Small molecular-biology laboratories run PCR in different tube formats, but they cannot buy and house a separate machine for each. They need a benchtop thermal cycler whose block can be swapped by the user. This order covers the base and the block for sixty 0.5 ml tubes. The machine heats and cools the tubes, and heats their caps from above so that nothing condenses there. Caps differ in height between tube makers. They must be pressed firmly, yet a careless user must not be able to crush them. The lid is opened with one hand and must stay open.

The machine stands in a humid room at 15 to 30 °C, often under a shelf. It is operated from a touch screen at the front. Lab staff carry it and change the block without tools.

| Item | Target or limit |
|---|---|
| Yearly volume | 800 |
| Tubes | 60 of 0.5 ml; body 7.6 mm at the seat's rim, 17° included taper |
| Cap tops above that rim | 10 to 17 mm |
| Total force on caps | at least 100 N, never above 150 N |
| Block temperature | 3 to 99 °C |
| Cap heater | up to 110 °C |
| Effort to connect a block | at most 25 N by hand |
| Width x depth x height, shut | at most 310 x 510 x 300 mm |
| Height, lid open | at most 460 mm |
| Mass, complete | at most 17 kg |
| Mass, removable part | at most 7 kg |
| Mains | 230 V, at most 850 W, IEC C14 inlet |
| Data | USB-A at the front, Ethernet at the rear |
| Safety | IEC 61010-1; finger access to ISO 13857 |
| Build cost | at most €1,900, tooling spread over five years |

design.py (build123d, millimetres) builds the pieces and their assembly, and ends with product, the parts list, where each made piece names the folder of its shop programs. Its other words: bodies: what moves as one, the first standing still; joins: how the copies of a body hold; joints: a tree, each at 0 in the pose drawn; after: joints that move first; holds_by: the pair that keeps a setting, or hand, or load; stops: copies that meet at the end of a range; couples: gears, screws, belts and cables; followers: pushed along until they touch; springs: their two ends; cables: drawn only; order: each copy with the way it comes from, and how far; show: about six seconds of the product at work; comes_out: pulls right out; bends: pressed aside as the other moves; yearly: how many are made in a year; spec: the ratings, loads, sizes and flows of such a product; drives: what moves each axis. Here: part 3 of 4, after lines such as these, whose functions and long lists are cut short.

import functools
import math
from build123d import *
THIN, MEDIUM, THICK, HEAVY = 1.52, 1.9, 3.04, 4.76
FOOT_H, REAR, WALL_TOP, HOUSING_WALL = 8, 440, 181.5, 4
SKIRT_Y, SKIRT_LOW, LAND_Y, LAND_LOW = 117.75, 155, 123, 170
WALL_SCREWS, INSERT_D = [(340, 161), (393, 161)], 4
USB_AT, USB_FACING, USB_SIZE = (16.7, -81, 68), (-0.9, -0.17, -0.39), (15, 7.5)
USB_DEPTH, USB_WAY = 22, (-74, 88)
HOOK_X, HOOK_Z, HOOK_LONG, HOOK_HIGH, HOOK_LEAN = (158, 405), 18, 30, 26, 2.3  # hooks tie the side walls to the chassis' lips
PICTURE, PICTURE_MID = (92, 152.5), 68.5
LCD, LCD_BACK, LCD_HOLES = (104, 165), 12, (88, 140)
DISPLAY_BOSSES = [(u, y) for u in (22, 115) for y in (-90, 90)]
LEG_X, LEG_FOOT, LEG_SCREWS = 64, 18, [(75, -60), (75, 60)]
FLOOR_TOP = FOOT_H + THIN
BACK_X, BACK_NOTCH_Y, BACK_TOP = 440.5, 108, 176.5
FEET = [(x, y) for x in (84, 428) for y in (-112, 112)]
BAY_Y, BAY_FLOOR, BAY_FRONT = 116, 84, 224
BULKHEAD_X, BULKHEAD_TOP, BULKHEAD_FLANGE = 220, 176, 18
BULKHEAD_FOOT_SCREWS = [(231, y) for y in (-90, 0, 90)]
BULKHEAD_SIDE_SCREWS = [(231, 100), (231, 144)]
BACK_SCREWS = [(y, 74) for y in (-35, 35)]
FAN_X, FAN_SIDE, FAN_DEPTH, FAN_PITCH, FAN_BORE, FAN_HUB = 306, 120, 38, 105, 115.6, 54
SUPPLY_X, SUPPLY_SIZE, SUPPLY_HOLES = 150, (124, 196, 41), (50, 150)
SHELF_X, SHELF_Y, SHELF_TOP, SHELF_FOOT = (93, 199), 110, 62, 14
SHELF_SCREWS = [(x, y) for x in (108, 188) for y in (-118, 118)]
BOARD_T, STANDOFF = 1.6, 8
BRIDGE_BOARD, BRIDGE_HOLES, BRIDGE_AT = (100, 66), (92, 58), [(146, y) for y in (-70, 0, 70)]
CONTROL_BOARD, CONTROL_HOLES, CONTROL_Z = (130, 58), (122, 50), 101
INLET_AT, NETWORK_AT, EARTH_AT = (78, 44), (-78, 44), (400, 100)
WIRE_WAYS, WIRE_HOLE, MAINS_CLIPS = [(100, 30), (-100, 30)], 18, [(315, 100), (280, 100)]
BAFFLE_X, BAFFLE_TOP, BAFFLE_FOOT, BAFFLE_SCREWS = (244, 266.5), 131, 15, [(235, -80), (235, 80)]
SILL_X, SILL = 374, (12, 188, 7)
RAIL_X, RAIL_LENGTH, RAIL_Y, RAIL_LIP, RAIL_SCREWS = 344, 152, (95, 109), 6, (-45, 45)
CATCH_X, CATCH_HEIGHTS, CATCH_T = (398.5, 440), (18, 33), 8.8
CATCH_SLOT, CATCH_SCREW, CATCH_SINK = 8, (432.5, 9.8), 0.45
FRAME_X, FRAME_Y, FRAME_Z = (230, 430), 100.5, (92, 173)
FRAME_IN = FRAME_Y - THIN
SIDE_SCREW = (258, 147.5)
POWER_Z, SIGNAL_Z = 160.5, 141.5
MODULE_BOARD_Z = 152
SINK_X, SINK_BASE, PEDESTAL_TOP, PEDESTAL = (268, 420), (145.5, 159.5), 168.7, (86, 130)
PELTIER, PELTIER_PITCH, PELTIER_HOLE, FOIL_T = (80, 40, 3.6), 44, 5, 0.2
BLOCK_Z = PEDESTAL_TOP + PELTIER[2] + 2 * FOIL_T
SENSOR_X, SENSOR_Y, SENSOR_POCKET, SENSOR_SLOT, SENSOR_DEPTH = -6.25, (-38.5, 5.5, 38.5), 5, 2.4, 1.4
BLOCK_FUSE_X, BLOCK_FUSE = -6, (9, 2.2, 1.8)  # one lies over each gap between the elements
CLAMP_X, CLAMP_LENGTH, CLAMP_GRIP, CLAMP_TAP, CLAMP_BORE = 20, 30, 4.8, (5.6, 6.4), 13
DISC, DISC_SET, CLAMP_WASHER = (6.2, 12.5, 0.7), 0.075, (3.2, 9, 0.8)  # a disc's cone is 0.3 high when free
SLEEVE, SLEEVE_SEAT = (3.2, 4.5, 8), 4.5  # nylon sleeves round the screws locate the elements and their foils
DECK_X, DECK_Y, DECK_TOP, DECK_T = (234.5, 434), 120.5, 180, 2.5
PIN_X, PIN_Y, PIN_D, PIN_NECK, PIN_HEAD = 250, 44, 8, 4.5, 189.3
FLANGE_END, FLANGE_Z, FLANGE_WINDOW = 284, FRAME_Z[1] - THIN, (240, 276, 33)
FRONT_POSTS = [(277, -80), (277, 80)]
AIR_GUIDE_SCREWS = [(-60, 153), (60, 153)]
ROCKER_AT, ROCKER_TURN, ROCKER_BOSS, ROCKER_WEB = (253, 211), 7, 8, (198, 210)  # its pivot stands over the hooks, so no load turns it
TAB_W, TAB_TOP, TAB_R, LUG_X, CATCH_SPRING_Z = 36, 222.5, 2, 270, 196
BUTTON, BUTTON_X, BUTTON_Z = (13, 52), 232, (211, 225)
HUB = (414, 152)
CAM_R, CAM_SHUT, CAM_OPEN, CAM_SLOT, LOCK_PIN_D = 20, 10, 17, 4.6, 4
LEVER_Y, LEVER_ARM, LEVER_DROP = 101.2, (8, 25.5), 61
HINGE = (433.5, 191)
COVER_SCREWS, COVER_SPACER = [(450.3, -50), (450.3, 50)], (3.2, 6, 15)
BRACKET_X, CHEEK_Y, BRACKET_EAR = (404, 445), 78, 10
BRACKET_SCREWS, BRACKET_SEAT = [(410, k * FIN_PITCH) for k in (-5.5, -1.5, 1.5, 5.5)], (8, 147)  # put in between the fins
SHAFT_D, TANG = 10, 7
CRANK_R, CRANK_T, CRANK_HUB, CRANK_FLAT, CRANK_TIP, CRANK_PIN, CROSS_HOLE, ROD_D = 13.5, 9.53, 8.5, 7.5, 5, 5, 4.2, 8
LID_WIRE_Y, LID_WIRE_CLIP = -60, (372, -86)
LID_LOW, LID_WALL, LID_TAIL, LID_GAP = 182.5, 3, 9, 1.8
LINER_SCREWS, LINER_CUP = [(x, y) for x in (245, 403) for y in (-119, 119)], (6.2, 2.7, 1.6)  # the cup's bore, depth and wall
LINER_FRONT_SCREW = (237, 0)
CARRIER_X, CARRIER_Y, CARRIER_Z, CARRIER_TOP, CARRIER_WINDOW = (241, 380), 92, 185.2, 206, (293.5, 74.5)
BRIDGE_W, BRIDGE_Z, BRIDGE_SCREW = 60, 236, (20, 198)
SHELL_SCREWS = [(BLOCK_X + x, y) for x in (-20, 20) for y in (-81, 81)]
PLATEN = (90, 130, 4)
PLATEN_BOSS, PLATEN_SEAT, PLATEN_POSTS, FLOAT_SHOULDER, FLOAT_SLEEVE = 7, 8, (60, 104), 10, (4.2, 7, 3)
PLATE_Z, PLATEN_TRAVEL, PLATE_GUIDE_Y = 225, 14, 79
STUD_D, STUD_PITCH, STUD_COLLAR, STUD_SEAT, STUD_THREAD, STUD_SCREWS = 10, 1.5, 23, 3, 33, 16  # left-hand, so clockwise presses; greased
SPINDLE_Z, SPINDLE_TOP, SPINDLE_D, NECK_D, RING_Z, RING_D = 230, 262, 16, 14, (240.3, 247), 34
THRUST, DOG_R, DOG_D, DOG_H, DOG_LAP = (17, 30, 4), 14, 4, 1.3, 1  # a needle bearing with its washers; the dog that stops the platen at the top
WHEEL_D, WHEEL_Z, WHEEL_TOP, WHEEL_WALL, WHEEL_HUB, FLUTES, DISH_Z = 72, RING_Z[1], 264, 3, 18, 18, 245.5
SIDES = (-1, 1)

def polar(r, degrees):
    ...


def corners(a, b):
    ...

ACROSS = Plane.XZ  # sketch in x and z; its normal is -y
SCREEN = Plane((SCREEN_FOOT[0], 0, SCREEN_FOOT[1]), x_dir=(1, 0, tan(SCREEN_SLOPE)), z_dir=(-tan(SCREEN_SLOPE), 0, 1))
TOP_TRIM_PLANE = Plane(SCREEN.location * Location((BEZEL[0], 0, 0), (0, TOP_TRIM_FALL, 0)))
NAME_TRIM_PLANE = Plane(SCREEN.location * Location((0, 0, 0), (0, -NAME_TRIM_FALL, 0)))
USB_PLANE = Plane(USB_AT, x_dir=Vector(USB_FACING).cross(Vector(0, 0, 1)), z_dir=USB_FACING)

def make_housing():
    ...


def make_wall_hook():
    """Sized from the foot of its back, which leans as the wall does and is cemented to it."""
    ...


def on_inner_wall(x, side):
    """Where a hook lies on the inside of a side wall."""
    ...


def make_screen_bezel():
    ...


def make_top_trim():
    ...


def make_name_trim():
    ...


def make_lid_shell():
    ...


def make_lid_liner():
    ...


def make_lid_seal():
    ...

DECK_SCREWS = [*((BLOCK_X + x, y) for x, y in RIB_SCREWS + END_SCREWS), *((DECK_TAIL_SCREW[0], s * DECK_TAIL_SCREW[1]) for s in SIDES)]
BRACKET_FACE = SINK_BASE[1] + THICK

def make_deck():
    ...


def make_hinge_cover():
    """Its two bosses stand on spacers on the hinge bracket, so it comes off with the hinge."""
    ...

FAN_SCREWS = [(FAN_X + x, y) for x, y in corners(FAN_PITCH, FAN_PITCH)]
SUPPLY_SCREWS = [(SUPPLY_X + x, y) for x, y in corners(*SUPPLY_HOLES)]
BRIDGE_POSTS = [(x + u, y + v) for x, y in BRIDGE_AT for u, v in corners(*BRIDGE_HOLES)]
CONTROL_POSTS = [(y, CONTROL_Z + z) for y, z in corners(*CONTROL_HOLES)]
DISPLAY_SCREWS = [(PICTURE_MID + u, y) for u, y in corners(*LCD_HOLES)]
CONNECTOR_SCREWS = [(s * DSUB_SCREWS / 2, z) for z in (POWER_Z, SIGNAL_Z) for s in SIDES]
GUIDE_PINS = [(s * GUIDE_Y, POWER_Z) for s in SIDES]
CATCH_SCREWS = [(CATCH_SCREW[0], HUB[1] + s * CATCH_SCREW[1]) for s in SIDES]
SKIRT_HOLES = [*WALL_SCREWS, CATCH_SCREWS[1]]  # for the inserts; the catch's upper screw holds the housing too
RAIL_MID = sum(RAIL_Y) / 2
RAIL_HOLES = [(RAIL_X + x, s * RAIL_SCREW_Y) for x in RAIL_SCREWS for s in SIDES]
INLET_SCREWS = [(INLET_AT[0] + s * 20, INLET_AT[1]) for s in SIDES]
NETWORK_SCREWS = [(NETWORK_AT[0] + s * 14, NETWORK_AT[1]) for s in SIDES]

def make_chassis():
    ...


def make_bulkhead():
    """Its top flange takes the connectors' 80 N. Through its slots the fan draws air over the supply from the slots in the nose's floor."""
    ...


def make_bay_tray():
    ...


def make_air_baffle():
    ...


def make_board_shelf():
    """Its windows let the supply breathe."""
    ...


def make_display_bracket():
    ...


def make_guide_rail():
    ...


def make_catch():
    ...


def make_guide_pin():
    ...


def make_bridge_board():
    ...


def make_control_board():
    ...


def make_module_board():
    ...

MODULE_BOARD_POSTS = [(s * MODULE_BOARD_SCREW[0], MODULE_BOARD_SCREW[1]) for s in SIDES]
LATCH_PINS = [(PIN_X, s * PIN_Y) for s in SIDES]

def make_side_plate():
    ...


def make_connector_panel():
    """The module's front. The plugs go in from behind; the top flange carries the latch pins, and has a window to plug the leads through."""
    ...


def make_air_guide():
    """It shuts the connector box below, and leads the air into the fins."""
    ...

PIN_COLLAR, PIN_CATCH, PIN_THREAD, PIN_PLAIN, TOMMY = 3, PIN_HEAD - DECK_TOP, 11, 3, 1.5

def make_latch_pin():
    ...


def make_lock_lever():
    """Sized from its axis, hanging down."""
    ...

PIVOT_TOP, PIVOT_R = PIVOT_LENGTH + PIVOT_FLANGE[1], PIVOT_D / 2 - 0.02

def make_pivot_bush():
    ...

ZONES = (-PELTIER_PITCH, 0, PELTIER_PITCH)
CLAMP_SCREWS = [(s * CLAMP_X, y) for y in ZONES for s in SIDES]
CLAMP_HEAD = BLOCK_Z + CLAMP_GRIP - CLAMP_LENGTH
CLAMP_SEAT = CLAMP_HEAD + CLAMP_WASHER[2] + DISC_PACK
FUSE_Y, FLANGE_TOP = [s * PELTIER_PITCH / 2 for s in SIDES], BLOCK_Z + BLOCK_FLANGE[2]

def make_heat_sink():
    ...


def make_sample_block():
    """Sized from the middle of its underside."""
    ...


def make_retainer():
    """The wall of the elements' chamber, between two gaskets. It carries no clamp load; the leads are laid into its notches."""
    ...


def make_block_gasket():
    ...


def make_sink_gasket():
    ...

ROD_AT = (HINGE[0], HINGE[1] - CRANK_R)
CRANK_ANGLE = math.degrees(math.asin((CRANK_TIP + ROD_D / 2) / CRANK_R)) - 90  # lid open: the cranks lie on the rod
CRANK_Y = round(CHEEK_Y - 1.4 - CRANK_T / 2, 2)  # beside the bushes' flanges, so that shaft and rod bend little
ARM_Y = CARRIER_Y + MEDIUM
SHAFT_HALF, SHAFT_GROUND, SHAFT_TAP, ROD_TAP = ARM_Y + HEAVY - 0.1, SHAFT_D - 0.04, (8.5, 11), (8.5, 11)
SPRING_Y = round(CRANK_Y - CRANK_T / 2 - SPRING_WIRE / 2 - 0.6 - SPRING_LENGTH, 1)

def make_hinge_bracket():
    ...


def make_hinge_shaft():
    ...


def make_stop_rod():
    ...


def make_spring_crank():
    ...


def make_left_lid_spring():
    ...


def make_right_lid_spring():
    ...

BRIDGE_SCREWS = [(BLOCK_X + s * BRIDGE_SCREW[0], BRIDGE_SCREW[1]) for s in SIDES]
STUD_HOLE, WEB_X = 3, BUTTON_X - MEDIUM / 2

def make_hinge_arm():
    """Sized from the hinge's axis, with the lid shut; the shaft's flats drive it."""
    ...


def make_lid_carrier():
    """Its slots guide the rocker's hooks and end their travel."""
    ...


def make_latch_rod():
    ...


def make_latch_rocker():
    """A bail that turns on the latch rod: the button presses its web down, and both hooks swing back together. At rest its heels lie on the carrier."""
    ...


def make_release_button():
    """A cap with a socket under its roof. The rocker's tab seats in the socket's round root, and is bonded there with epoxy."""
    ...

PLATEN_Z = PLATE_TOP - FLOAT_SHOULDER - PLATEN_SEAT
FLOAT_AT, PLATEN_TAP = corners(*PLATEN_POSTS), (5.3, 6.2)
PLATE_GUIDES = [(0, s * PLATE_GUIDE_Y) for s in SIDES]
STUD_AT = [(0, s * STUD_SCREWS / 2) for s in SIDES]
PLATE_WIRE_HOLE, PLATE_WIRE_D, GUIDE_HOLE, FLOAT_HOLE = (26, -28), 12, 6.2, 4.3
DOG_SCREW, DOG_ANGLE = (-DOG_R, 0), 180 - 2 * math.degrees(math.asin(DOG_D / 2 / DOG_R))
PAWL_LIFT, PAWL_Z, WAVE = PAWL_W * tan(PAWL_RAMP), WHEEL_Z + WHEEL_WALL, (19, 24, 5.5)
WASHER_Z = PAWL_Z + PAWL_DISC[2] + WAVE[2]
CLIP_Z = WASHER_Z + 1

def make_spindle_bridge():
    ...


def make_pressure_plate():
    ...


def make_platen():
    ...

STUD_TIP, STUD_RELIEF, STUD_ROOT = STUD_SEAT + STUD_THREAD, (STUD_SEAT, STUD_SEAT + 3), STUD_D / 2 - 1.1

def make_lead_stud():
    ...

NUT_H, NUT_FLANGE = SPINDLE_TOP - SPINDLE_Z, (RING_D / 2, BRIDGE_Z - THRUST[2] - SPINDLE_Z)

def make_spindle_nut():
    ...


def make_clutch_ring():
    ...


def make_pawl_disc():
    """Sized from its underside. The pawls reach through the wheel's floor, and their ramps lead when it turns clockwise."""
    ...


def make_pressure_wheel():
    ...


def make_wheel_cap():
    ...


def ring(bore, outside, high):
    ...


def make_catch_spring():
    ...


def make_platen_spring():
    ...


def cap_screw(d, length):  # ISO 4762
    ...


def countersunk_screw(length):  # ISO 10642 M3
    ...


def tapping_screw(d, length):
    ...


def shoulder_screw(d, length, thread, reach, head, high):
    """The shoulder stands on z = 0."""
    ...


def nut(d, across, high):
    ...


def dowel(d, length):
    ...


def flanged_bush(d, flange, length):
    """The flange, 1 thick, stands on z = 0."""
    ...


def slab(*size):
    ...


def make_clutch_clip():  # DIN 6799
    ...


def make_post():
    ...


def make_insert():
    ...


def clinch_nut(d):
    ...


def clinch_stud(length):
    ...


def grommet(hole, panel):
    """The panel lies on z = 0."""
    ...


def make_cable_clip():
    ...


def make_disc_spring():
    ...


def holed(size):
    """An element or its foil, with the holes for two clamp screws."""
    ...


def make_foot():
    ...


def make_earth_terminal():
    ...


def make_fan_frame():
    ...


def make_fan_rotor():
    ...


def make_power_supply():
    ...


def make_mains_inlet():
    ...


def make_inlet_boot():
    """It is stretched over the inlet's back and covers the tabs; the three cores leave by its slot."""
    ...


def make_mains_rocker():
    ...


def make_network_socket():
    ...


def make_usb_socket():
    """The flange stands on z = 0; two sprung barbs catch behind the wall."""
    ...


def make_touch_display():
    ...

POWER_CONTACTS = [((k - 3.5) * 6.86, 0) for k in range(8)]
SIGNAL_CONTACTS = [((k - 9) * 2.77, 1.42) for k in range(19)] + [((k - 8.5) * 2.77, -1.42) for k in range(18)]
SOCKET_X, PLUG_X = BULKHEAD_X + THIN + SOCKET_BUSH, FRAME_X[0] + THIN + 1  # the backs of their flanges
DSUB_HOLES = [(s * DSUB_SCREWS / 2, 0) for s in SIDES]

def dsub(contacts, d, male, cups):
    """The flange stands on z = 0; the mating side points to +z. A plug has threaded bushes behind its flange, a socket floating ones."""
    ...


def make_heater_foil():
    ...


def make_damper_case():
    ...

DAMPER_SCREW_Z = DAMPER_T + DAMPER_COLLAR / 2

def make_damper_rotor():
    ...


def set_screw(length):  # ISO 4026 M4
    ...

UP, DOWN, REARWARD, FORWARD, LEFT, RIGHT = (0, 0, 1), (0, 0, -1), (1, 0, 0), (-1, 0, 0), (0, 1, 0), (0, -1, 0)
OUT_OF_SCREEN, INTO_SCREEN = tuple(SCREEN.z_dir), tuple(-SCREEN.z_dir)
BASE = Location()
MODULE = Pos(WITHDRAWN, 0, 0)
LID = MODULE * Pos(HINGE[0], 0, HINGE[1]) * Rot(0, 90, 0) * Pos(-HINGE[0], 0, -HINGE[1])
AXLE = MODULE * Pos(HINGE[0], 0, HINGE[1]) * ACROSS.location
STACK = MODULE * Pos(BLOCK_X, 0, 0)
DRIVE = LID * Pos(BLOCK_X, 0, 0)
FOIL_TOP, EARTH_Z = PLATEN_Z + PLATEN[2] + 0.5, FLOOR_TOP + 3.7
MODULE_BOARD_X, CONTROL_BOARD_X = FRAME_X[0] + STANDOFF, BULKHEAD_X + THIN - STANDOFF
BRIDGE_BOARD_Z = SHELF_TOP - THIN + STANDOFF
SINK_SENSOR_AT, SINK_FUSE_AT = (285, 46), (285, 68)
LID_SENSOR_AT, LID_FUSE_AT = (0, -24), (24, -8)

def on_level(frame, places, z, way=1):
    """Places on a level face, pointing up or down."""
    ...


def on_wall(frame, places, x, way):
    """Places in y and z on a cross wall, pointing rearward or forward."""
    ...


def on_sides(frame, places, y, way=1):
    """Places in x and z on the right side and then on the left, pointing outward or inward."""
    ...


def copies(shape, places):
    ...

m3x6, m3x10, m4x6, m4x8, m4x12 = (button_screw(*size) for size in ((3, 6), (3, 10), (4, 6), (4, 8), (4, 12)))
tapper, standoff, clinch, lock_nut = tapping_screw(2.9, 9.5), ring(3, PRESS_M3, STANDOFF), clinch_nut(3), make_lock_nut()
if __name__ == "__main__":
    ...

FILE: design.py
    inlet, fan = on_wall(BASE, [INLET_AT], BACK_X + THIN, 1)[0], on_level(BASE, [(FAN_X, 0)], BAY_FLOOR - THIN, -1)[0]
    damper = AXLE * Pos(0, 0, -DAMPER_SCREW_Z / 2)
    hubs = [AXLE * Pos(0, 0, s * CRANK_Y) * Rot(0, 0, CRANK_ANGLE) for s in SIDES]
    cranks = [hub * Rot(90 + 90 * s, 0, 0) for hub, s in zip(hubs, SIDES)]
    zones = [(0, y) for y in ZONES]
    assembly = Compound(children=[
        BASE * make_housing(),  # Housing-1
        *copies(make_wall_hook(), [on_inner_wall(x, s) for s in SIDES for x in HOOK_X]),  # Wall hook
        SCREEN.location * Pos(0, 0, -THIN) * make_screen_bezel(),  # Screen bezel-1
        TOP_TRIM_PLANE.location * Pos(0, 0, -THIN) * make_top_trim(),  # Top trim-1
        NAME_TRIM_PLANE.location * Pos(0, 0, -THIN) * make_name_trim(),  # Name trim-1
        SCREEN.location * Pos(PICTURE_MID, 0) * make_touch_display(),  # Touch display-1
        BASE * make_display_bracket(),  # Display bracket-1
        *copies(clinch, on_level(BASE, LEG_SCREWS, FLOOR_TOP + THIN)),  # Leg nut
        *copies(grommet(WIRE_HOLE, THIN), on_wall(BASE, [USB_WAY], LEG_X, 1) + on_wall(BASE, WIRE_WAYS, BULKHEAD_X, 1)),  # Grommet
        *copies(m3x6, on_level(SCREEN.location, DISPLAY_SCREWS, -LCD_BACK - THIN, -1)),  # Display screw
        *copies(tapper, on_level(SCREEN.location, DISPLAY_BOSSES, -LCD_BACK - THIN, -1)),  # Display bracket screw
        USB_PLANE.location * make_usb_socket(),  # USB socket-1
        *copies(m3x6, on_level(BASE, LEG_SCREWS, FOOT_H, -1)),  # Leg screw
        *copies(make_insert(), on_sides(BASE, SKIRT_HOLES, SKIRT_Y - 0.1, -1)),  # Housing insert
        *copies(m3x6, on_sides(BASE, WALL_SCREWS, BAY_Y, -1)),  # Wall screw
        BASE * make_chassis(),  # Chassis-1
        *copies(clinch, on_level(BASE, FEET, FLOOR_TOP) + on_wall(BASE, INLET_SCREWS, BACK_X, -1)),  # Chassis nut
        *copies(make_cable_clip(), on_level(BASE, MAINS_CLIPS, FLOOR_TOP) + on_level(MODULE, [LID_WIRE_CLIP], SINK_BASE[1])),  # Cable clip
        *copies(make_foot(), on_level(BASE, FEET, FOOT_H)),  # Foot
        *copies(m3x6, on_level(BASE, FEET, FOOT_H - 2.8, -1)),  # Foot screw
        *copies(m4x12, on_level(BASE, [EARTH_AT], FOOT_H, -1)),  # Earth stud
        *copies(ring(4.3, 8, 0.5), [Pos(*EARTH_AT, z) for z in (FLOOR_TOP, EARTH_Z + 0.8)]),  # Toothed washer
        *copies(nut(4, 7, 3.2), [Pos(*EARTH_AT, z) for z in (FLOOR_TOP + 0.5, EARTH_Z + 1.3)]),  # Earth nut
        Pos(*EARTH_AT, EARTH_Z) * Rot(0, 0, 180) * make_earth_terminal(),  # Earth terminal-1
        inlet * make_mains_inlet(),  # Mains inlet-1
        inlet * make_mains_rocker(),  # Mains switch-1
        inlet * make_inlet_boot(),  # Inlet boot-1
        *copies(countersunk_screw(8), on_wall(BASE, INLET_SCREWS, BACK_X + THIN + 3, 1)),  # Inlet screw
        *copies(make_network_socket(), on_wall(BASE, [NETWORK_AT], BACK_X, 1)),  # Network socket
        *copies(m3x6, on_wall(BASE, NETWORK_SCREWS, BACK_X + THIN, 1)),  # Network screw
        Pos(SUPPLY_X, 0, FLOOR_TOP) * make_power_supply(),  # Power supply-1
        *copies(m4x6, on_level(BASE, SUPPLY_SCREWS, FOOT_H, -1)),  # Supply screw
        BASE * make_board_shelf(),  # Board shelf-1
        *copies(clinch, on_level(BASE, SHELF_SCREWS, FLOOR_TOP + THIN)),  # Shelf nut
        *copies(m3x6, on_level(BASE, SHELF_SCREWS, FOOT_H, -1)),  # Shelf screw
        *copies(standoff, on_level(BASE, BRIDGE_POSTS, SHELF_TOP - THIN)),  # Shelf standoff
        *copies(make_bridge_board(), on_level(BASE, BRIDGE_AT, BRIDGE_BOARD_Z)),  # Bridge board
        *copies(m3x6, on_level(BASE, BRIDGE_POSTS, BRIDGE_BOARD_Z + BOARD_T)),  # Bridge board screw
        BASE * make_bulkhead(),  # Bulkhead-1
        *copies(clinch, on_level(BASE, BULKHEAD_FOOT_SCREWS, FLOOR_TOP + THIN) + on_sides(BASE, BULKHEAD_SIDE_SCREWS, BAY_Y - THIN, -1)),  # Bulkhead nut
        *copies(m3x6, on_level(BASE, BULKHEAD_FOOT_SCREWS, FOOT_H, -1)),  # Bulkhead foot screw
        *copies(m3x6, on_sides(BASE, BULKHEAD_SIDE_SCREWS, BAY_Y + THIN)),  # Bulkhead side screw
        *copies(standoff, on_wall(BASE, CONTROL_POSTS, BULKHEAD_X + THIN, -1)),  # Bulkhead standoff
        *copies(make_control_board(), on_wall(BASE, [(0, CONTROL_Z)], CONTROL_BOARD_X, -1)),  # Control board
        *copies(m3x6, on_wall(BASE, CONTROL_POSTS, CONTROL_BOARD_X - BOARD_T, -1)),  # Control board screw
        *copies(dsub(POWER_CONTACTS, 3.6, False, True), on_wall(BASE, [(0, POWER_Z)], SOCKET_X, 1)),  # Power socket
        *copies(dsub(SIGNAL_CONTACTS, 1, False, True), on_wall(BASE, [(0, SIGNAL_Z)], SOCKET_X, 1)),  # Signal socket
        *copies(m3x10, on_wall(BASE, CONNECTOR_SCREWS, SOCKET_X + 1, 1)),  # Socket screw
        *copies(lock_nut, on_wall(BASE, CONNECTOR_SCREWS, BULKHEAD_X, -1)),  # Socket nut
        *copies(make_guide_pin(), on_wall(BASE, GUIDE_PINS, BULKHEAD_X + THIN, 1)),  # Guide pin
        *copies(m3x6, on_wall(BASE, GUIDE_PINS, BULKHEAD_X, -1)),  # Guide pin screw
        BASE * make_bay_tray(),  # Bay tray-1
        *copies(clinch, on_sides(BASE, CATCH_SCREWS[:1], BAY_Y + THIN) + on_wall(BASE, BACK_SCREWS, BACK_X - THIN, -1)),  # Tray nut
        *copies(m3x6, on_wall(BASE, BACK_SCREWS, BACK_X + THIN, 1)),  # Back screw
        BASE * make_air_baffle(),  # Air baffle-1
        *copies(clinch, on_level(BASE, BAFFLE_SCREWS, BAY_FLOOR - THIN, -1)),  # Baffle nut
        *copies(m3x6, on_level(BASE, BAFFLE_SCREWS, BAY_FLOOR + THIN)),  # Baffle screw
        Pos(SILL_X, 0, BAY_FLOOR) * slab(*SILL),  # Foam sill-1
        fan * make_fan_frame(),  # Fan frame-1
        fan * make_fan_rotor(),  # Fan rotor-1
        *copies(tapping_screw(4.8, 13), on_level(BASE, FAN_SCREWS, BAY_FLOOR)),  # Fan screw
        *copies(make_guide_rail(), [Pos(RAIL_X, s * RAIL_MID, BAY_FLOOR) * Rot(0, 0, 90 - 90 * s) for s in SIDES]),  # Guide rail
        *copies(tapper, on_level(BASE, RAIL_HOLES, BAY_FLOOR - THIN, -1)),  # Rail screw
        *copies(make_catch(), on_sides(BASE, [HUB], BAY_Y, -1)),  # Catch
        *copies(dowel(LOCK_PIN_D, 14), on_sides(BASE, [(HUB[0] - CAM_SHUT, HUB[1])], LEVER_Y + 0.4)),  # Lock pin
        *copies(countersunk_screw(14), on_sides(BASE, CATCH_SCREWS, BAY_Y - CATCH_T + CATCH_SINK, -1)),  # Catch screw
        MODULE * make_heat_sink(),  # Heat sink-1
        *copies(ring(*SLEEVE), on_level(STACK, CLAMP_SCREWS, PEDESTAL_TOP - SLEEVE_SEAT)),  # Element sleeve

        *copies(holed((*PELTIER[:2], FOIL_T)), on_level(STACK, zones, PEDESTAL_TOP) + on_level(STACK, zones, BLOCK_Z - FOIL_T)),  # Graphite foil
        *copies(holed(PELTIER), on_level(STACK, zones, PEDESTAL_TOP + FOIL_T)),  # Peltier element
        STACK * Pos(0, 0, BLOCK_Z) * make_sample_block(),  # Sample block-1
        *copies(slab(3.9, 2.1, 0.9), on_level(STACK, [(SENSOR_X, y) for y in SENSOR_Y], BLOCK_Z + SENSOR_DEPTH, -1)),  # Block sensor
        *copies(slab(*BLOCK_FUSE), on_level(STACK, [(BLOCK_FUSE_X, y) for y in FUSE_Y], BLOCK_Z + SENSOR_DEPTH, -1)),  # Block thermal fuse
        STACK * Pos(0, 0, FLANGE_TOP) * make_block_gasket(),  # Block gasket-1
        STACK * Pos(0, 0, SINK_BASE[1]) * make_sink_gasket(),  # Sink gasket-1
        STACK * make_retainer(),  # Retainer-1
        *copies(make_disc_spring(), on_level(STACK, CLAMP_SCREWS, CLAMP_SEAT, -1)),  # Disc spring
        *copies(ring(*CLAMP_WASHER), on_level(STACK, CLAMP_SCREWS, CLAMP_HEAD)),  # Clamp washer
        *copies(cap_screw(3, CLAMP_LENGTH), on_level(STACK, CLAMP_SCREWS, CLAMP_HEAD, -1)),  # Clamp screw
        MODULE * Pos(*SINK_SENSOR_AT, SINK_BASE[1]) * slab(8, 5, 3),  # Sink sensor-1
        MODULE * Pos(*SINK_FUSE_AT, SINK_BASE[1]) * slab(11, 7, 3.5),  # Sink thermal fuse-1
        MODULE * make_air_guide(),  # Air guide-1
        *copies(m3x6, on_wall(MODULE, AIR_GUIDE_SCREWS, SINK_X[0] - THIN, -1)),  # Air guide screw
        *copies(make_post(), on_level(MODULE, FRONT_POSTS, SINK_BASE[1])),  # Post
        MODULE * make_connector_panel(),  # Connector panel-1
        *copies(m3x6, on_level(MODULE, FRONT_POSTS, FLANGE_Z + THIN)),  # Post screw
        *copies(clinch_nut(4), on_level(MODULE, LATCH_PINS, FLANGE_Z, -1)),  # Clinch nut
        *copies(clinch, on_sides(MODULE, [SIDE_SCREW], FRAME_IN - THIN, -1)),  # Panel nut
        *copies(make_side_plate(), [MODULE * ACROSS.offset(y).location for y in (FRAME_IN, -FRAME_Y)]),  # Side plate
        *copies(m3x6, on_sides(MODULE, [SIDE_SCREW], FRAME_Y)),  # Side screw
        *copies(dsub(POWER_CONTACTS, 3.6, True, True), on_wall(MODULE, [(0, POWER_Z)], PLUG_X, -1)),  # Power plug
        *copies(dsub(SIGNAL_CONTACTS, 1, True, False), on_wall(MODULE, [(0, SIGNAL_Z)], PLUG_X, -1)),  # Signal plug
        *copies(m3x6, on_wall(MODULE, CONNECTOR_SCREWS, FRAME_X[0], -1)),  # Plug screw
        *copies(standoff, on_wall(MODULE, MODULE_BOARD_POSTS, FRAME_X[0], 1)),  # Panel standoff
        *copies(make_module_board(), on_wall(MODULE, [(0, MODULE_BOARD_Z)], MODULE_BOARD_X, 1)),  # Module board
        *copies(m3x6, on_wall(MODULE, MODULE_BOARD_POSTS, MODULE_BOARD_X + BOARD_T, 1)),  # Module board screw
        MODULE * Pos(HUB[0], 0, HUB[1]) * make_lock_lever(),  # Lock lever-1
        *copies(ring(8.4, 16, 0.5), on_sides(MODULE, [HUB], FRAME_Y)),  # Lever wave washer
        *copies(make_pivot_bush(), on_sides(MODULE, [HUB], FRAME_Y)),  # Pivot bush
        *copies(cap_screw(4, 16), on_sides(MODULE, [HUB], FRAME_Y + PIVOT_TOP)),  # Pivot screw, thread lock
        MODULE * make_deck(),  # Deck-1
        *copies(tapping_screw(2.9, 25), on_level(MODULE, DECK_SCREWS, SINK_BASE[0], -1)),  # Deck screw
        *copies(make_latch_pin(), on_level(MODULE, LATCH_PINS, DECK_TOP)),  # Latch pin
        MODULE * make_hinge_bracket(),  # Hinge bracket-1
        *copies(cap_screw(4, 16), on_level(MODULE, BRACKET_SCREWS, BRACKET_SEAT[1], -1)),  # Hinge bracket screw
        *copies(flanged_bush(SHAFT_D, 18, 7), on_sides(MODULE, [HINGE], CHEEK_Y, -1)),  # Hinge bush
        AXLE * Pos(0, -CRANK_R) * make_stop_rod(),  # Stop rod-1
        *copies(ring(4.3, 12, 1), on_sides(MODULE, [ROD_AT], CHEEK_Y + THICK)),  # Stop rod washer
        *copies(m4x8, on_sides(MODULE, [ROD_AT], CHEEK_Y + THICK + 1)),  # Stop rod screw, thread lock
        damper * make_damper_case(),  # Damper case-1
        damper * make_damper_rotor(),  # Damper rotor-1
        damper * Pos(0, SHAFT_GROUND / 2 + 4, DAMPER_SCREW_Z) * Rot(-90, 0, 0) * set_screw(4),  # Damper set screw, thread lock-1
        AXLE * make_hinge_shaft(),  # Hinge shaft-1
        *copies(make_spring_crank(), cranks),  # Spring crank
        *copies(dowel(CRANK_PIN, 16), [crank * Pos(CRANK_R, 0, -CRANK_T / 2) for crank in cranks]),  # Crank pin
        *copies(cap_screw(4, 12), [hub * Pos(0, CRANK_FLAT) * Rot(-90, 0, 0) for hub in hubs]),  # Crank screw, thread lock
        AXLE * Pos(0, 0, -SPRING_Y) * make_left_lid_spring(),  # Left lid spring-1
        AXLE * Pos(0, 0, SPRING_Y) * make_right_lid_spring(),  # Right lid spring-1
        MODULE * Pos(HINGE[0], 0, HINGE[1]) * make_hinge_cover(),  # Hinge cover-1
        *copies(ring(*COVER_SPACER), on_level(MODULE, COVER_SCREWS, BRACKET_FACE)),  # Cover spacer
        *copies(tapping_screw(2.9, 25), on_level(MODULE, COVER_SCREWS, SINK_BASE[1], -1)),  # Cover screw
        *copies(make_hinge_arm(), [AXLE * Rot(0, 0, -90) * Pos(0, 0, z) for z in (ARM_Y, -ARM_Y - HEAVY)]),  # Hinge arm
        *copies(ring(4.3, 9, 0.8), on_sides(LID, [HINGE], ARM_Y + HEAVY)),  # Shaft washer
        *copies(m4x6, on_sides(LID, [HINGE], ARM_Y + HEAVY + 0.8)),  # Shaft screw, thread lock
        LID * make_lid_carrier(),  # Lid carrier-1
        LID * make_latch_rocker(),  # Latch rocker-1
        *copies(flanged_bush(ROD_D, 15, 5.5), on_sides(LID, [ROCKER_AT], PIN_Y + MEDIUM / 2)),  # Rocker bush
        LID * Pos(ROCKER_AT[0], 0, ROCKER_AT[1]) * ACROSS.location * make_latch_rod(),  # Latch rod-1
        *copies(m4x8, on_sides(LID, [ROCKER_AT], ARM_Y)),  # Latch rod screw, thread lock
        *copies(make_catch_spring(), on_wall(LID, [(0, CATCH_SPRING_Z)], LUG_X, -1)),  # Catch spring
        *copies(clinch_stud(20), on_wall(LID, [(0, CATCH_SPRING_Z)], LUG_X + MEDIUM, -1)),  # Spring guide stud
        *copies(clinch_stud(10), on_wall(LID, [(0, CATCH_SPRING_Z)], WEB_X, 1)),  # Spring seat stud
        LID * Pos(BUTTON_X, 0, 0) * make_release_button(),  # Release button-1
        LID * make_spindle_bridge(),  # Spindle bridge-1
        *copies(clinch_nut(4), on_sides(LID, BRIDGE_SCREWS, CARRIER_Y - THICK, -1)),  # Bridge nut
        *copies(m4x12, on_sides(LID, BRIDGE_SCREWS, ARM_Y + HEAVY)),  # Spindle bridge screw, thread lock
        *copies(flanged_bush(SPINDLE_D, 24, 4), on_level(DRIVE, [(0, 0)], BRIDGE_Z + THICK)),  # Spindle bush
        DRIVE * Pos(0, 0, BRIDGE_Z - 1) * ring(*THRUST[:2], 1),  # Thrust race-1
        DRIVE * Pos(0, 0, BRIDGE_Z - THRUST[2]) * ring(*THRUST[:2], THRUST[2] - 1),  # Thrust bearing-1
        DRIVE * Pos(0, 0, SPINDLE_Z) * Rot(0, 0, DOG_ANGLE) * make_spindle_nut(),  # Spindle nut-1
        DRIVE * Pos(0, 0, RING_Z[0]) * make_clutch_ring(),  # Clutch ring-1
        DRIVE * Pos(0, 0, WHEEL_Z) * make_pressure_wheel(),  # Pressure wheel-1
        DRIVE * Pos(0, 0, PAWL_Z) * make_pawl_disc(),  # Pawl disc-1
        DRIVE * Pos(0, 0, WASHER_Z - WAVE[2]) * ring(*WAVE),  # Clutch wave spring-1
        DRIVE * Pos(0, 0, WASHER_Z) * ring(NECK_D + 0.2, 28, 1),  # Clutch washer-1
        DRIVE * Pos(0, 0, CLIP_Z) * make_clutch_clip(),  # Clutch clip-1
        DRIVE * Pos(0, 0, WHEEL_TOP - THIN) * make_wheel_cap(),  # Wheel cap-1
        DRIVE * Pos(0, 0, PLATE_Z - STUD_SEAT) * make_lead_stud(),  # Lead stud-1
        DRIVE * Pos(0, 0, PLATE_Z) * make_pressure_plate(),  # Pressure plate-1
        *copies(m3x6, on_level(DRIVE, STUD_AT, PLATE_Z - STUD_SEAT, -1)),  # Stud screw, thread lock
        DRIVE * Pos(*DOG_SCREW, SPINDLE_Z - DOG_H + DOG_LAP) * set_screw(5),  # Dog screw, thread lock-1
        DRIVE * Pos(*PLATE_WIRE_HOLE, PLATE_Z) * grommet(PLATE_WIRE_D, THICK),  # Plate grommet-1
        *copies(shoulder_screw(5.98, BRIDGE_Z - PLATE_Z + PLATEN_TRAVEL, 5, 9.5, 10, 4.5), on_level(DRIVE, PLATE_GUIDES, BRIDGE_Z, -1)),  # Guide screw
        *copies(nut(5, 8, 4.7), on_level(DRIVE, PLATE_GUIDES, BRIDGE_Z + THICK)),  # Guide nut
        DRIVE * Pos(0, 0, PLATEN_Z) * make_platen(),  # Platen-1
        *copies(make_platen_spring(), on_level(DRIVE, FLOAT_AT, PLATEN_Z + PLATEN[2])),  # Platen spring
        *copies(ring(*FLOAT_SLEEVE), on_level(DRIVE, FLOAT_AT, PLATEN_Z + PLATEN_SEAT)),  # Float sleeve
        *copies(shoulder_screw(3.98, FLOAT_SHOULDER, 3, 4.5, 7, 3), on_level(DRIVE, FLOAT_AT, PLATEN_Z + PLATEN_SEAT)),  # Float screw, thread lock
        DRIVE * Pos(0, 0, PLATEN_Z + PLATEN[2]) * make_heater_foil(),  # Heater foil-1
        DRIVE * Pos(*LID_SENSOR_AT, FOIL_TOP) * slab(8, 5, 3),  # Lid sensor-1
        DRIVE * Pos(*LID_FUSE_AT, FOIL_TOP) * slab(11, 7, 3.5),  # Lid thermal fuse-1
        LID * make_lid_shell(),  # Lid shell-1
        *copies(tapper, on_level(LID, SHELL_SCREWS, BRIDGE_Z, -1)),  # Shell screw
        LID * make_lid_liner(),  # Lid liner-1
        *copies(tapper, on_level(LID, LINER_SCREWS, LID_LOW + LINER_CUP[1], -1)),  # Liner screw
        *copies(countersunk_screw(6), on_level(LID, [LINER_FRONT_SCREW], LID_LOW + 0.1, -1)),  # Liner front screw
        DRIVE * Pos(0, 0, LID_LOW) * make_lid_seal(),  # Lid seal-1
    ])


# ---------------------------------------------------------------- product

def made(name, material, finish, **more):
    return {name: {"folder": name.lower().replace(" ", "_"), "material": material, "finish": finish, **more}}


def bought(what, *names, **more):
    bright = {"finish": "stainless steel"} if what.startswith(("ISO7380", "ISO10642", "ISO4762")) else {}
    return {name: {"bought": what, **bright, **more} for name in names}


def thread(male, d, pitch, start, end):
    return {"male": male, "d": d, "pitch": pitch, "from": list(start), "to": list(end)}


def taps(d, places, z0, z1):
    return [thread(False, d, {3: 0.5, 4: 0.7}[d], (*p, z0), (*p, z1)) for p in places]


def each(name, count=1, first=1):
    return [f"{name}-{k}" for k in range(first, first + count)]


def several(count, *names):
    return [copy for name in names for copy in each(name, count)]


def one(*names):
    return several(1, *names)


def at(frame, *point):
    return [round(v, 2) for v in (frame * Pos(*point)).position]


def put(what, way=None, travel=30):
    what = what if isinstance(what, list) else [what if what.startswith("@") else f"{what}-1"]
    return {"put": what, "from": list(way), "travel": travel} if way else {"put": what}


def from_sides(name, count=1, way=1, travel=20):
    """Two steps: the copies on the right side, then those on the left."""
    return [put(each(name, count), (0, -way, 0), travel), put(each(name, count, count + 1), (0, way, 0), travel)]


def group(name, way, travel, *steps):
    return [{"group": name, "steps": list(steps)}, put(f"@{name}", way, travel)]


def all_in(kind, host, name, count):
    return [[copy, f"{host}-1", kind] for copy in each(name, count)]


RED, BLACK, STEEL, ALUMINIUM, STAINLESS = "#d8141c paint", "black plastic", "steel DC01", "aluminium 5052-H32", "stainless steel 303"
FAN = "axial fan 120 x 120 x 38, brushless motor with tacho, 24 V 12 W, 185 m3/h"
INLET = "IEC appliance inlet with switch and fuse, C14, 10 A 250 V, screwed"
THRUST_BEARING = "needle roller thrust bearing AXK 1730 with two washers AS 1730, 17 x 30 x 4"
DAMPER = "rotary vane damper 1.5 N m, 110 degrees, one way, hollow rotor 10, with torque arm"
HARDENED = {"material": "stainless steel 420", "finish": "stainless steel"}  # the hardened grade of clinch fasteners, sold for stainless sheet

PIECES = {
    **made("Housing", "PC-ABS V0", RED), **made("Screen bezel", "acrylic", BLACK), **made("Wall hook", "PC-ABS V0", BLACK),
    **made("Top trim", ALUMINIUM, "aluminium"), **made("Name trim", ALUMINIUM, "aluminium"),
    **made("Chassis", STEEL, "zinc steel"), **made("Bulkhead", STEEL, "zinc steel"), **made("Bay tray", STEEL, "zinc steel"),
    **made("Board shelf", STEEL, "zinc steel"), **made("Display bracket", STEEL, "zinc steel"),
    **made("Guide rail", "acetal (POM)", "white plastic"), **made("Catch", "aluminium 6061-T6", "aluminium"),
    **made("Guide pin", STAINLESS, "stainless steel"),
    **made("Bridge board", "FR4", "green plastic"), **made("Control board", "FR4", "green plastic"), **made("Module board", "FR4", "green plastic"),
    **made("Connector panel", "stainless steel 304", "stainless steel"), **made("Side plate", "stainless steel 304", "stainless steel"),
    **made("Air guide", ALUMINIUM, "aluminium"), **made("Air baffle", ALUMINIUM, "aluminium"),
    **made("Latch pin", STAINLESS, "stainless steel", threads=[thread(True, 4, 0.7, (0, 0, -PIN_PLAIN), (0, 0, -PIN_THREAD))]),
    **made("Lock lever", "stainless steel 304", "stainless steel"), **made("Pivot bush", "brass C360", "nickel"),
    **made("Heat sink", "aluminium 6063-T6", "aluminium"), **made("Sample block", "aluminium 6061-T6", "gold"),
    **made("Retainer", "PPS-GF40", BLACK), **made("Block gasket", "silicone", "black rubber"), **made("Sink gasket", "silicone", "black rubber"),
    **made("Deck", "PC V0", BLACK), **made("Hinge cover", "PC V0", BLACK),
    **made("Hinge bracket", STEEL, "zinc steel"), **made("Hinge shaft", STAINLESS, "stainless steel"), **made("Stop rod", STAINLESS, "stainless steel"),
    **made("Spring crank", "structural steel S355", "zinc steel"), **made("Hinge arm", "structural steel S355", "blackened steel"),
    **made("Left lid spring", "spring steel", "spring steel"), **made("Right lid spring", "spring steel", "spring steel"),
    **made("Lid carrier", STEEL, "zinc steel"), **made("Latch rocker", "stainless steel 304", "stainless steel"),
    **made("Latch rod", STAINLESS, "stainless steel"), **made("Pawl disc", "acetal (POM)", "white plastic"),
    **made("Catch spring", "spring steel", "spring steel"), **made("Release button", "PC-ABS", "#c8c8c8 plastic"),
    **made("Spindle bridge", STEEL, "zinc steel"), **made("Pressure plate", ALUMINIUM, "aluminium"),
    **made("Spindle nut", "brass C360", "brass", threads=[thread(False, STUD_D, STUD_PITCH, (0, 0, 0), (0, 0, NUT_H))]),
    **made("Lead stud", STAINLESS, "stainless steel", threads=[thread(True, STUD_D, STUD_PITCH, (0, 0, STUD_RELIEF[1]), (0, 0, STUD_TIP))]),
    **made("Clutch ring", STAINLESS, "stainless steel"), **made("Pressure wheel", "PC-ABS", "#c8c8c8 plastic"), **made("Wheel cap", ALUMINIUM, "aluminium"),
    **made("Platen", "aluminium 6061-T6", "black paint"),  # the coat is black PTFE
    **made("Platen spring", "spring steel", "spring steel"),
    **made("Lid shell", "PC-ABS V0", RED), **made("Lid liner", "PC V0", BLACK), **made("Lid seal", "silicone", "black rubber"),
    **bought("7 inch touch display 800 x 480 with display computer, 5 V 6 W", "Touch display", material="glass", finish="#2c4452 plastic", grams=330,
             threads=taps(3, corners(*LCD_HOLES), -LCD_BACK, 6 - LCD_BACK)),
    **bought("enclosed power supply 230 V to 24 V, 800 W, 33 A, with fan", "Power supply", material="aluminium", finish="aluminium", grams=1300,
             threads=taps(4, corners(*SUPPLY_HOLES), 0, 6)),
    **bought(FAN, "Fan frame", material="pbt", finish=BLACK, grams=180), **bought(FAN, "Fan rotor", material="pbt", finish="dark grey plastic", grams=124),
    **bought(INLET, "Mains inlet", material="pa6", finish=BLACK, grams=28), **bought(INLET, "Mains switch", material="pc", finish=BLACK, grams=1.5),
    **bought("RJ45 panel socket with lead", "Network socket", material="pvc", finish=BLACK, grams=20, threads=taps(3, [(-14, 0), (14, 0)], 0, -7)),
    **bought("USB-A snap-in panel socket with lead", "USB socket", material="pa6", finish="nickel", grams=12),
    **bought("D-sub 8W8 socket, 20 A crimp contacts, float mount", "Power socket", material="steel", finish="nickel", inside="brass", grams=32),
    **bought("D-sub 8W8 plug, 20 A snap-in crimp contacts, threaded flange", "Power plug", material="steel", finish="nickel", inside="brass", grams=30,
             threads=taps(3, DSUB_HOLES, 1, -3)),
    **bought("D-sub 37 socket, solder cups, float mount", "Signal socket", material="steel", finish="nickel", inside="brass", grams=14),
    **bought("D-sub 37 plug, straight, for boards, threaded flange", "Signal plug", material="steel", finish="nickel", inside="brass", grams=13,
             threads=taps(3, DSUB_HOLES, 1, -3)),
    **bought("Peltier element 40 x 80 x 3.6, two holes 5, sealed, cycling grade, 24 V 10 A", "Peltier element", material="ceramic",
             finish="white plastic", grams=44),
    **bought("graphite interface foil 40 x 80 x 0.2, two holes 5", "Graphite foil", material="graphite", finish="dark grey plastic", grams=0.8),
    **bought("Pt1000 temperature sensor, thin film, class A", "Block sensor", material="ceramic", finish="white plastic", grams=0.025),
    **bought("NTC thermistor sensor 10 k, surface type", "Sink sensor", "Lid sensor", material="epoxy", finish=BLACK, grams=0.5),
    **bought("thermal fuse 128 C 1 A, thin type", "Block thermal fuse", material="ceramic", finish="white plastic", grams=0.1),
    **bought("thermal fuse 98 C 2 A", "Sink thermal fuse", material="ceramic", finish="white plastic", grams=1),
    **bought("thermal fuse 139 C 10 A", "Lid thermal fuse", material="ceramic", finish="white plastic", grams=1),
    **bought("polyimide heater foil 24 V 72 W, self-adhesive", "Heater foil", material="polyimide", finish="#b5651d plastic", grams=8),
    **bought(DAMPER, "Damper case", material="pbt", finish=BLACK, grams=6),
    **bought(DAMPER, "Damper rotor", material="zinc", finish="zinc steel", grams=19,
             threads=[thread(False, 4, 0.7, (0, 9, DAMPER_SCREW_Z), (0, 5, DAMPER_SCREW_Z))]),
    **bought("rubber foot 20 x 8, screw hole M3, with moulded-in washer", "Foot", material="rubber", finish="black rubber", grams=3),
    **bought("ring terminal M4, 1.5 mm2", "Earth terminal", material="copper", finish="tin", grams=1),
    **bought("toothed lock washer DIN 6797 A, 4.3 x 8 x 0.5", "Toothed washer", material="steel", finish="zinc steel", grams=0.1),
    **bought("flanged plain bush 10 x 12 x 7, flange 18, plastic", "Hinge bush", material="pa6", finish="dark grey plastic", grams=0.6),
    **bought("flanged plain bush 16 x 18 x 4, flange 24, plastic", "Spindle bush", material="pa6", finish="dark grey plastic", grams=0.6),
    **bought("flanged plain bush 8 x 10 x 5.5, flange 15, plastic", "Rocker bush", material="pa6", finish="dark grey plastic", grams=0.35),
    **bought(THRUST_BEARING, "Thrust race", material="steel", finish="steel", grams=3.7),
    **bought(THRUST_BEARING, "Thrust bearing", material="steel", finish="steel", grams=8.7),
    **bought("shim ring 14.2 x 28 x 1", "Clutch washer", material="steel", finish="steel", grams=3.6),
    **bought("six disc springs DIN 2093 A, 12.5 x 6.2 x 0.7, three nested pairs in series, free 5.1, 1320 N", "Disc spring", material="spring steel",
             finish="blackened steel", grams=3.1),
    **bought("large washer DIN 9021, 3.2 x 9 x 0.8, 300 HV", "Clamp washer", material="steel", finish="zinc steel", grams=0.35),
    **bought("large washer DIN 9021, 4.3 x 12 x 1", "Stop rod washer", material="steel", finish="zinc steel", grams=0.8),
    **bought("crest-to-crest wave spring 19 x 24, free 6.8, 2.5 N/mm", "Clutch wave spring", material="spring steel", finish="spring steel", grams=0.9),
    **bought("hardened dowel pin ISO 8734, 4 x 14", "Lock pin", material="steel", finish="steel", grams=1.4),
    **bought("open rubber grommet, hole 18, bore 14, panel 1.5", "Grommet", material="rubber", finish="black rubber", grams=0.7),
    **bought("open silicone grommet, hole 12, bore 8, panel 3", "Plate grommet", material="silicone", finish="black rubber", grams=0.5),
    **bought("self-adhesive cable clip 19 x 19", "Cable clip", material="pa6", finish="white plastic", grams=1),
    **bought("nylon spacer sleeve 3.2 x 4.5 x 8", "Element sleeve", material="pa6", finish="white plastic", grams=0.07),
    **bought("nylon spacer sleeve 3.2 x 6 x 15", "Cover spacer", material="pa6", finish=BLACK, grams=0.35),
    **bought("PTFE spacer sleeve 4.2 x 7 x 3", "Float sleeve", material="ptfe", finish="white plastic", grams=0.16),
    **bought("insulating rubber boot for a fused IEC inlet", "Inlet boot", material="rubber", finish="black rubber", grams=15),
    **bought("self-adhesive EPDM foam strip 12 x 7, 188 long", "Foam sill", material="foam", finish="black rubber", grams=2),
    **bought("male-female hexagon standoff M3 x 12 + 6, brass", "Post", material="brass", finish="brass", grams=2.5,
             threads=[thread(True, 3, 0.5, (0, 0, 0), (0, 0, -6)), *taps(3, [(0, 0)], 12, 5)]),
    **bought("shoulder screw ISO 7379, 6 x 25, M5 x 9.5", "Guide screw", material="steel", finish="stainless steel", grams=9,
             threads=[thread(True, 5, 0.8, (0, 0, 0), (0, 0, -9.5))]),
    **bought("shoulder screw 4 x 10, M3 x 4.5", "Float screw, thread lock", material="steel", finish="stainless steel", grams=2,
             threads=[thread(True, 3, 0.5, (0, 0, 0), (0, 0, -4.5))]),
    **bought("ISO7380 M3x6", "Display screw", "Leg screw", "Wall screw", "Foot screw", "Network screw", "Shelf screw", "Bridge board screw",
             "Bulkhead foot screw", "Bulkhead side screw", "Control board screw", "Guide pin screw", "Back screw", "Air guide screw", "Post screw",
             "Side screw", "Module board screw", "Stud screw, thread lock", "Plug screw", "Baffle screw"),
    **bought("ISO7380 M3x10", "Socket screw"), **bought("ISO4762 M3x30", "Clamp screw"), **bought("ISO4762 M4x12", "Crank screw, thread lock"),
    **bought("ISO7380 M4x6", "Supply screw", "Shaft screw, thread lock"),
    **bought("ISO7380 M4x8", "Stop rod screw, thread lock", "Latch rod screw, thread lock"),
    **bought("ISO7380 M4x12", "Earth stud", "Spindle bridge screw, thread lock"),
    **bought("ISO10642 M3x6", "Liner front screw", finish="blackened steel"),
    **bought("ISO10642 M3x8", "Inlet screw"), **bought("ISO10642 M3x14", "Catch screw"),
    **bought("ISO4762 M4x16", "Pivot screw, thread lock", "Hinge bracket screw"),
    **bought("ISO4026 M4x4", "Damper set screw, thread lock"), **bought("ISO4026 M4x5", "Dog screw, thread lock"),
    **bought("TAPPING 2.9x9.5", "Display bracket screw", "Rail screw", "Shell screw"), **bought("TAPPING 2.9x25", "Cover screw", "Deck screw"),
    **bought("TAPPING 2.9x9.5", "Liner screw", finish="blackened steel"), **bought("TAPPING 4.8x13", "Fan screw"),
    **bought("ISO10511 M3", "Socket nut"), **bought("ISO4032 M4", "Earth nut"), **bought("ISO4032 M5", "Guide nut"),
    **bought("ISO7089 M4", "Shaft washer"), **bought("DIN6799 12", "Clutch clip"), **bought("DIN137 M8", "Lever wave washer"),
    **bought("ISO2338 5x16", "Crank pin"), **bought("INSERT M3x4", "Housing insert"),
    **bought("CLINCH M3", "Chassis nut", "Shelf nut", "Bulkhead nut", "Tray nut", "Leg nut", "Baffle nut"), **bought("CLINCH M3", "Panel nut", **HARDENED),
    **bought("CLINCH M4", "Bridge nut"), **bought("CLINCH M4", "Clinch nut", **HARDENED),
    **bought("STUD M3x10", "Spring seat stud", **HARDENED), **bought("STUD M3x20", "Spring guide stud"),
    **bought("STANDOFF M3x8", "Shelf standoff", "Bulkhead standoff"), **bought("STANDOFF M3x8", "Panel standoff", **HARDENED),
}

BODIES = {
    "base": one("Chassis"),
    "fan": one("Fan rotor"),
    "module": [*one("Heat sink", "Sample block", "Block gasket", "Sink gasket", "Retainer", "Sink sensor", "Sink thermal fuse", "Air guide",
                    "Connector panel", "Power plug", "Signal plug", "Module board", "Deck", "Hinge bracket", "Stop rod", "Damper case",
                    "Left lid spring", "Right lid spring", "Hinge cover"), "Cable clip-3",
               *several(2, "Side plate", "Block thermal fuse", "Air guide screw", "Post", "Post screw", "Clinch nut", "Panel nut", "Side screw",
                        "Panel standoff", "Module board screw", "Lever wave washer", "Pivot bush", "Pivot screw, thread lock", "Latch pin", "Hinge bush",
                        "Stop rod washer", "Stop rod screw, thread lock", "Cover spacer", "Cover screw"),
               *several(3, "Peltier element", "Block sensor"), *several(4, "Plug screw", "Hinge bracket screw"), *each("Deck screw", len(DECK_SCREWS)),
               *several(6, "Graphite foil", "Element sleeve", "Disc spring", "Clamp washer", "Clamp screw")],
    "lever": one("Lock lever"),
    "lid": [*one("Lid carrier", "Hinge shaft", "Damper rotor", "Damper set screw, thread lock", "Catch spring", "Spring guide stud", "Latch rod",
                 "Spindle bridge", "Spindle bush", "Thrust race", "Lid shell", "Lid liner", "Liner front screw", "Lid seal"),
            *several(2, "Spring crank", "Crank pin", "Crank screw, thread lock", "Hinge arm", "Shaft washer", "Shaft screw, thread lock",
                     "Latch rod screw, thread lock", "Guide screw", "Guide nut"),
            *several(4, "Bridge nut", "Spindle bridge screw, thread lock", "Shell screw", "Liner screw")],
    "rocker": [*one("Latch rocker", "Spring seat stud", "Release button"), *each("Rocker bush", 2)],
    "spindle": one("Spindle nut", "Thrust bearing", "Clutch ring", "Clutch washer", "Clutch wave spring", "Clutch clip"),
    "wheel": one("Pressure wheel", "Wheel cap"),
    "pawls": one("Pawl disc"),
    "plate": [*one("Pressure plate", "Lead stud", "Dog screw, thread lock", "Plate grommet"), *each("Stud screw, thread lock", 2), *each("Platen spring", 4)],
    "platen": [*one("Platen", "Heater foil", "Lid sensor", "Lid thermal fuse"), *several(4, "Float screw, thread lock", "Float sleeve")],
}

JOINS = [
    *([f"{name}-1", "Housing-1", "glue"] for name in ("Screen bezel", "Top trim", "Name trim")), ["USB socket-1", "Housing-1", "snap"],
    *all_in("glue", "Housing", "Wall hook", 4), ["Inlet boot-1", "Mains inlet-1", "press"], ["Foam sill-1", "Bay tray-1", "glue"],
    *all_in("press", "Bay tray", "Baffle nut", 2), *all_in("glue", "Sample block", "Block thermal fuse", 2),
    *all_in("press", "Housing", "Housing insert", 6),  # knurled, and melted in
    *all_in("press", "Chassis", "Chassis nut", 6), *all_in("press", "Bay tray", "Tray nut", 4), *all_in("press", "Display bracket", "Leg nut", 2),
    *all_in("press", "Board shelf", "Shelf standoff", 12), *all_in("press", "Board shelf", "Shelf nut", 4),
    *all_in("press", "Bulkhead", "Bulkhead standoff", 4), *all_in("press", "Bulkhead", "Bulkhead nut", 7),
    ["Grommet-1", "Display bracket-1", "snap"], ["Grommet-2", "Bulkhead-1", "snap"], ["Grommet-3", "Bulkhead-1", "snap"],
    *all_in("glue", "Chassis", "Cable clip", 2), ["Cable clip-3", "Heat sink-1", "glue"],
    *([f"{pin}-{k}", f"{host}-{k}", "press"] for k in (1, 2) for pin, host in (("Lock pin", "Catch"), ("Crank pin", "Spring crank"))),
    *all_in("glue", "Sample block", "Block sensor", 3), ["Sink sensor-1", "Heat sink-1", "glue"], ["Sink thermal fuse-1", "Heat sink-1", "glue"],
    *(join for name in ("Clinch nut", "Panel nut", "Panel standoff") for join in all_in("press", "Connector panel", name, 2)),
    ["Signal plug-1", "Module board-1", "solder"], *all_in("press", "Hinge bracket", "Hinge bush", 2),
    *all_in("press", "Latch rocker", "Rocker bush", 2), ["Spring guide stud-1", "Lid carrier-1", "press"], ["Spring seat stud-1", "Latch rocker-1", "press"],
    ["Release button-1", "Latch rocker-1", "glue"], ["Spindle bush-1", "Spindle bridge-1", "press"], *all_in("press", "Spindle bridge", "Bridge nut", 4),
    ["Lid seal-1", "Lid liner-1", "press"],
    ["Clutch ring-1", "Spindle nut-1", "glue"],  # with retaining compound, against a shoulder
    ["Plate grommet-1", "Pressure plate-1", "snap"],
    ["Wheel cap-1", "Pressure wheel-1", "glue"],  # by adhesive tape; it is lifted off to reach the clutch
    ["Heater foil-1", "Platen-1", "glue"], ["Lid sensor-1", "Heater foil-1", "glue"], ["Lid thermal fuse-1", "Heater foil-1", "glue"],
]

# Hinge and lid are one unit, which slides into the deck's notch and comes off by four screws.
HINGE_AND_LID = [
    put("Hinge bracket"), *from_sides("Hinge bush", way=-1), put(one("Damper case", "Damper rotor"), UP, 40),
    *group("left crank", UP, 40, put(["Spring crank-1"]), put(["Crank pin-1"], RIGHT)),
    *group("right crank", UP, 40, put(["Spring crank-2"]), put(["Crank pin-2"], LEFT)),
    put(one("Left lid spring", "Right lid spring"), UP, 45), put("Hinge shaft", RIGHT, 200),
    put(each("Crank screw, thread lock", 2), (polar(1, CRANK_ANGLE + 90)[0], 0, polar(1, CRANK_ANGLE + 90)[1])),
    put("Stop rod", RIGHT, 170),  # the shaft is first turned by its flats, which winds the springs up by 55 degrees
    *from_sides("Stop rod washer"), *from_sides("Stop rod screw, thread lock"),
    put("Damper set screw, thread lock", UP), put(each("Cover spacer", 2), UP), put("Hinge cover", UP, 40), put(each("Cover screw", 2), DOWN),
    *from_sides("Hinge arm"), *from_sides("Shaft washer"), *from_sides("Shaft screw, thread lock"),
    *group("carrier", UP, 100, put("Lid carrier"), put("Spring guide stud", DOWN),
           *group("rocker", REARWARD, 40, put("Latch rocker"), put("Spring seat stud", UP), *from_sides("Rocker bush"), put("Latch rod", RIGHT, 150)),
           *from_sides("Latch rod screw, thread lock"), put("Catch spring", REARWARD),
           *group("platen drive", REARWARD, 50, put("Spindle bridge"), *from_sides("Bridge nut", 2, -1), put("Spindle bush", REARWARD),
                  put(one("Thrust race", "Thrust bearing"), FORWARD), put("Spindle nut", FORWARD, 40), put("Clutch ring", REARWARD),
                  *group("platen", FORWARD, 60, put("Pressure plate"), put("Plate grommet", REARWARD), put("Lead stud", FORWARD, 40),
                         put(each("Stud screw, thread lock", 2), FORWARD), put("Dog screw, thread lock", REARWARD),
                         *group("heated plate", FORWARD, 30, put("Platen"), put("Heater foil", REARWARD), put(one("Lid sensor", "Lid thermal fuse"), REARWARD),
                                put(each("Float sleeve", 4), REARWARD), put(each("Platen spring", 4), REARWARD)),
                         put(each("Float screw, thread lock", 4), REARWARD)),
                  put(each("Guide screw", 2), FORWARD, 40), put(each("Guide nut", 2), REARWARD))),
    *from_sides("Spindle bridge screw, thread lock", 2),
    put("Lid shell", REARWARD, 90), put(each("Shell screw", 4), FORWARD, 70),
    put("Lid liner", FORWARD, 40), put(each("Liner screw", 4), FORWARD), put("Liner front screw", FORWARD), put("Lid seal", FORWARD),
    put("Pressure wheel", REARWARD), put("Pawl disc", REARWARD), put("Clutch wave spring", REARWARD), put("Clutch washer", REARWARD),
    put("Clutch clip", UP, 17), put("Wheel cap", REARWARD), put("Release button", REARWARD),
]

ORDER = [
    put("Chassis"), put(each("Chassis nut", 4), UP), put(each("Chassis nut", 2, 5), FORWARD), put(each("Foot", 4), DOWN), put(each("Foot screw", 4), DOWN),
    put(each("Cable clip", 2), UP), put("Earth stud", DOWN), put("Toothed washer", UP), put("Earth nut", UP), put("Earth terminal", UP),
    put(["Toothed washer-2"], UP), put(["Earth nut-2"], UP),
    put(one("Mains inlet", "Mains switch"), REARWARD, 40), put(each("Inlet screw", 2), REARWARD), put("Inlet boot", FORWARD),
    put("Network socket", FORWARD), put(each("Network screw", 2), REARWARD),
    *group("bay", UP, 150, put("Bay tray"), *from_sides("Tray nut"), put(each("Tray nut", 2, 3), FORWARD), put(each("Baffle nut", 2), DOWN),
           put(one("Fan frame", "Fan rotor"), DOWN), put(each("Fan screw", 4), UP), put(each("Guide rail", 2), UP, 20), put(each("Rail screw", 4), DOWN),
           put(one("Air baffle", "Foam sill"), UP), put(each("Baffle screw", 2), UP),
           *from_sides("Catch", way=-1), *from_sides("Lock pin", way=-1), put(["Catch screw-1"], LEFT), put(["Catch screw-3"], RIGHT)),
    put(each("Back screw", 2), REARWARD),
    *group("bulkhead", FORWARD, 40, put("Bulkhead"), put(each("Bulkhead standoff", 4), REARWARD), put(each("Bulkhead nut", 3), UP),
           put(each("Bulkhead nut", 2, 4), LEFT), put(each("Bulkhead nut", 2, 6), RIGHT), put(each("Grommet", 2, 2), FORWARD),
           put(one("Power socket", "Signal socket"), REARWARD), put(each("Socket screw", 4), REARWARD), put(each("Socket nut", 4), FORWARD),
           put(each("Guide pin", 2), REARWARD), put(each("Guide pin screw", 2), FORWARD),
           put("Control board", FORWARD), put(each("Control board screw", 4), FORWARD)),
    put(each("Bulkhead foot screw", 3), DOWN), *from_sides("Bulkhead side screw", 2),
    put("Power supply", FORWARD, 170), put(each("Supply screw", 4), DOWN),
    *group("power stages", UP, 60, put("Board shelf"), put(each("Shelf standoff", 12), DOWN), put(each("Shelf nut", 4), UP),
           put(each("Bridge board", 3), UP), put(each("Bridge board screw", 12), UP)),
    put(each("Shelf screw", 4), DOWN),

    *group("housing", FORWARD, 450, put("Housing"), *from_sides("Housing insert", 3, -1), *from_sides("Wall hook", 2, -1),
           *group("display", INTO_SCREEN, 150, put("Display bracket"), put(each("Leg nut", 2), UP, 10), put("Grommet", REARWARD, 10),
                  put("Touch display", OUT_OF_SCREEN), put(each("Display screw", 4), INTO_SCREEN)),
           put(each("Display bracket screw", 4), INTO_SCREEN), put("USB socket", USB_FACING),
           put("Screen bezel", OUT_OF_SCREEN), put(one("Top trim", "Name trim"), OUT_OF_SCREEN)),
    *from_sides("Wall screw", 2, -1), put(["Catch screw-2"], LEFT), put(["Catch screw-4"], RIGHT), put(each("Leg screw", 2), DOWN),
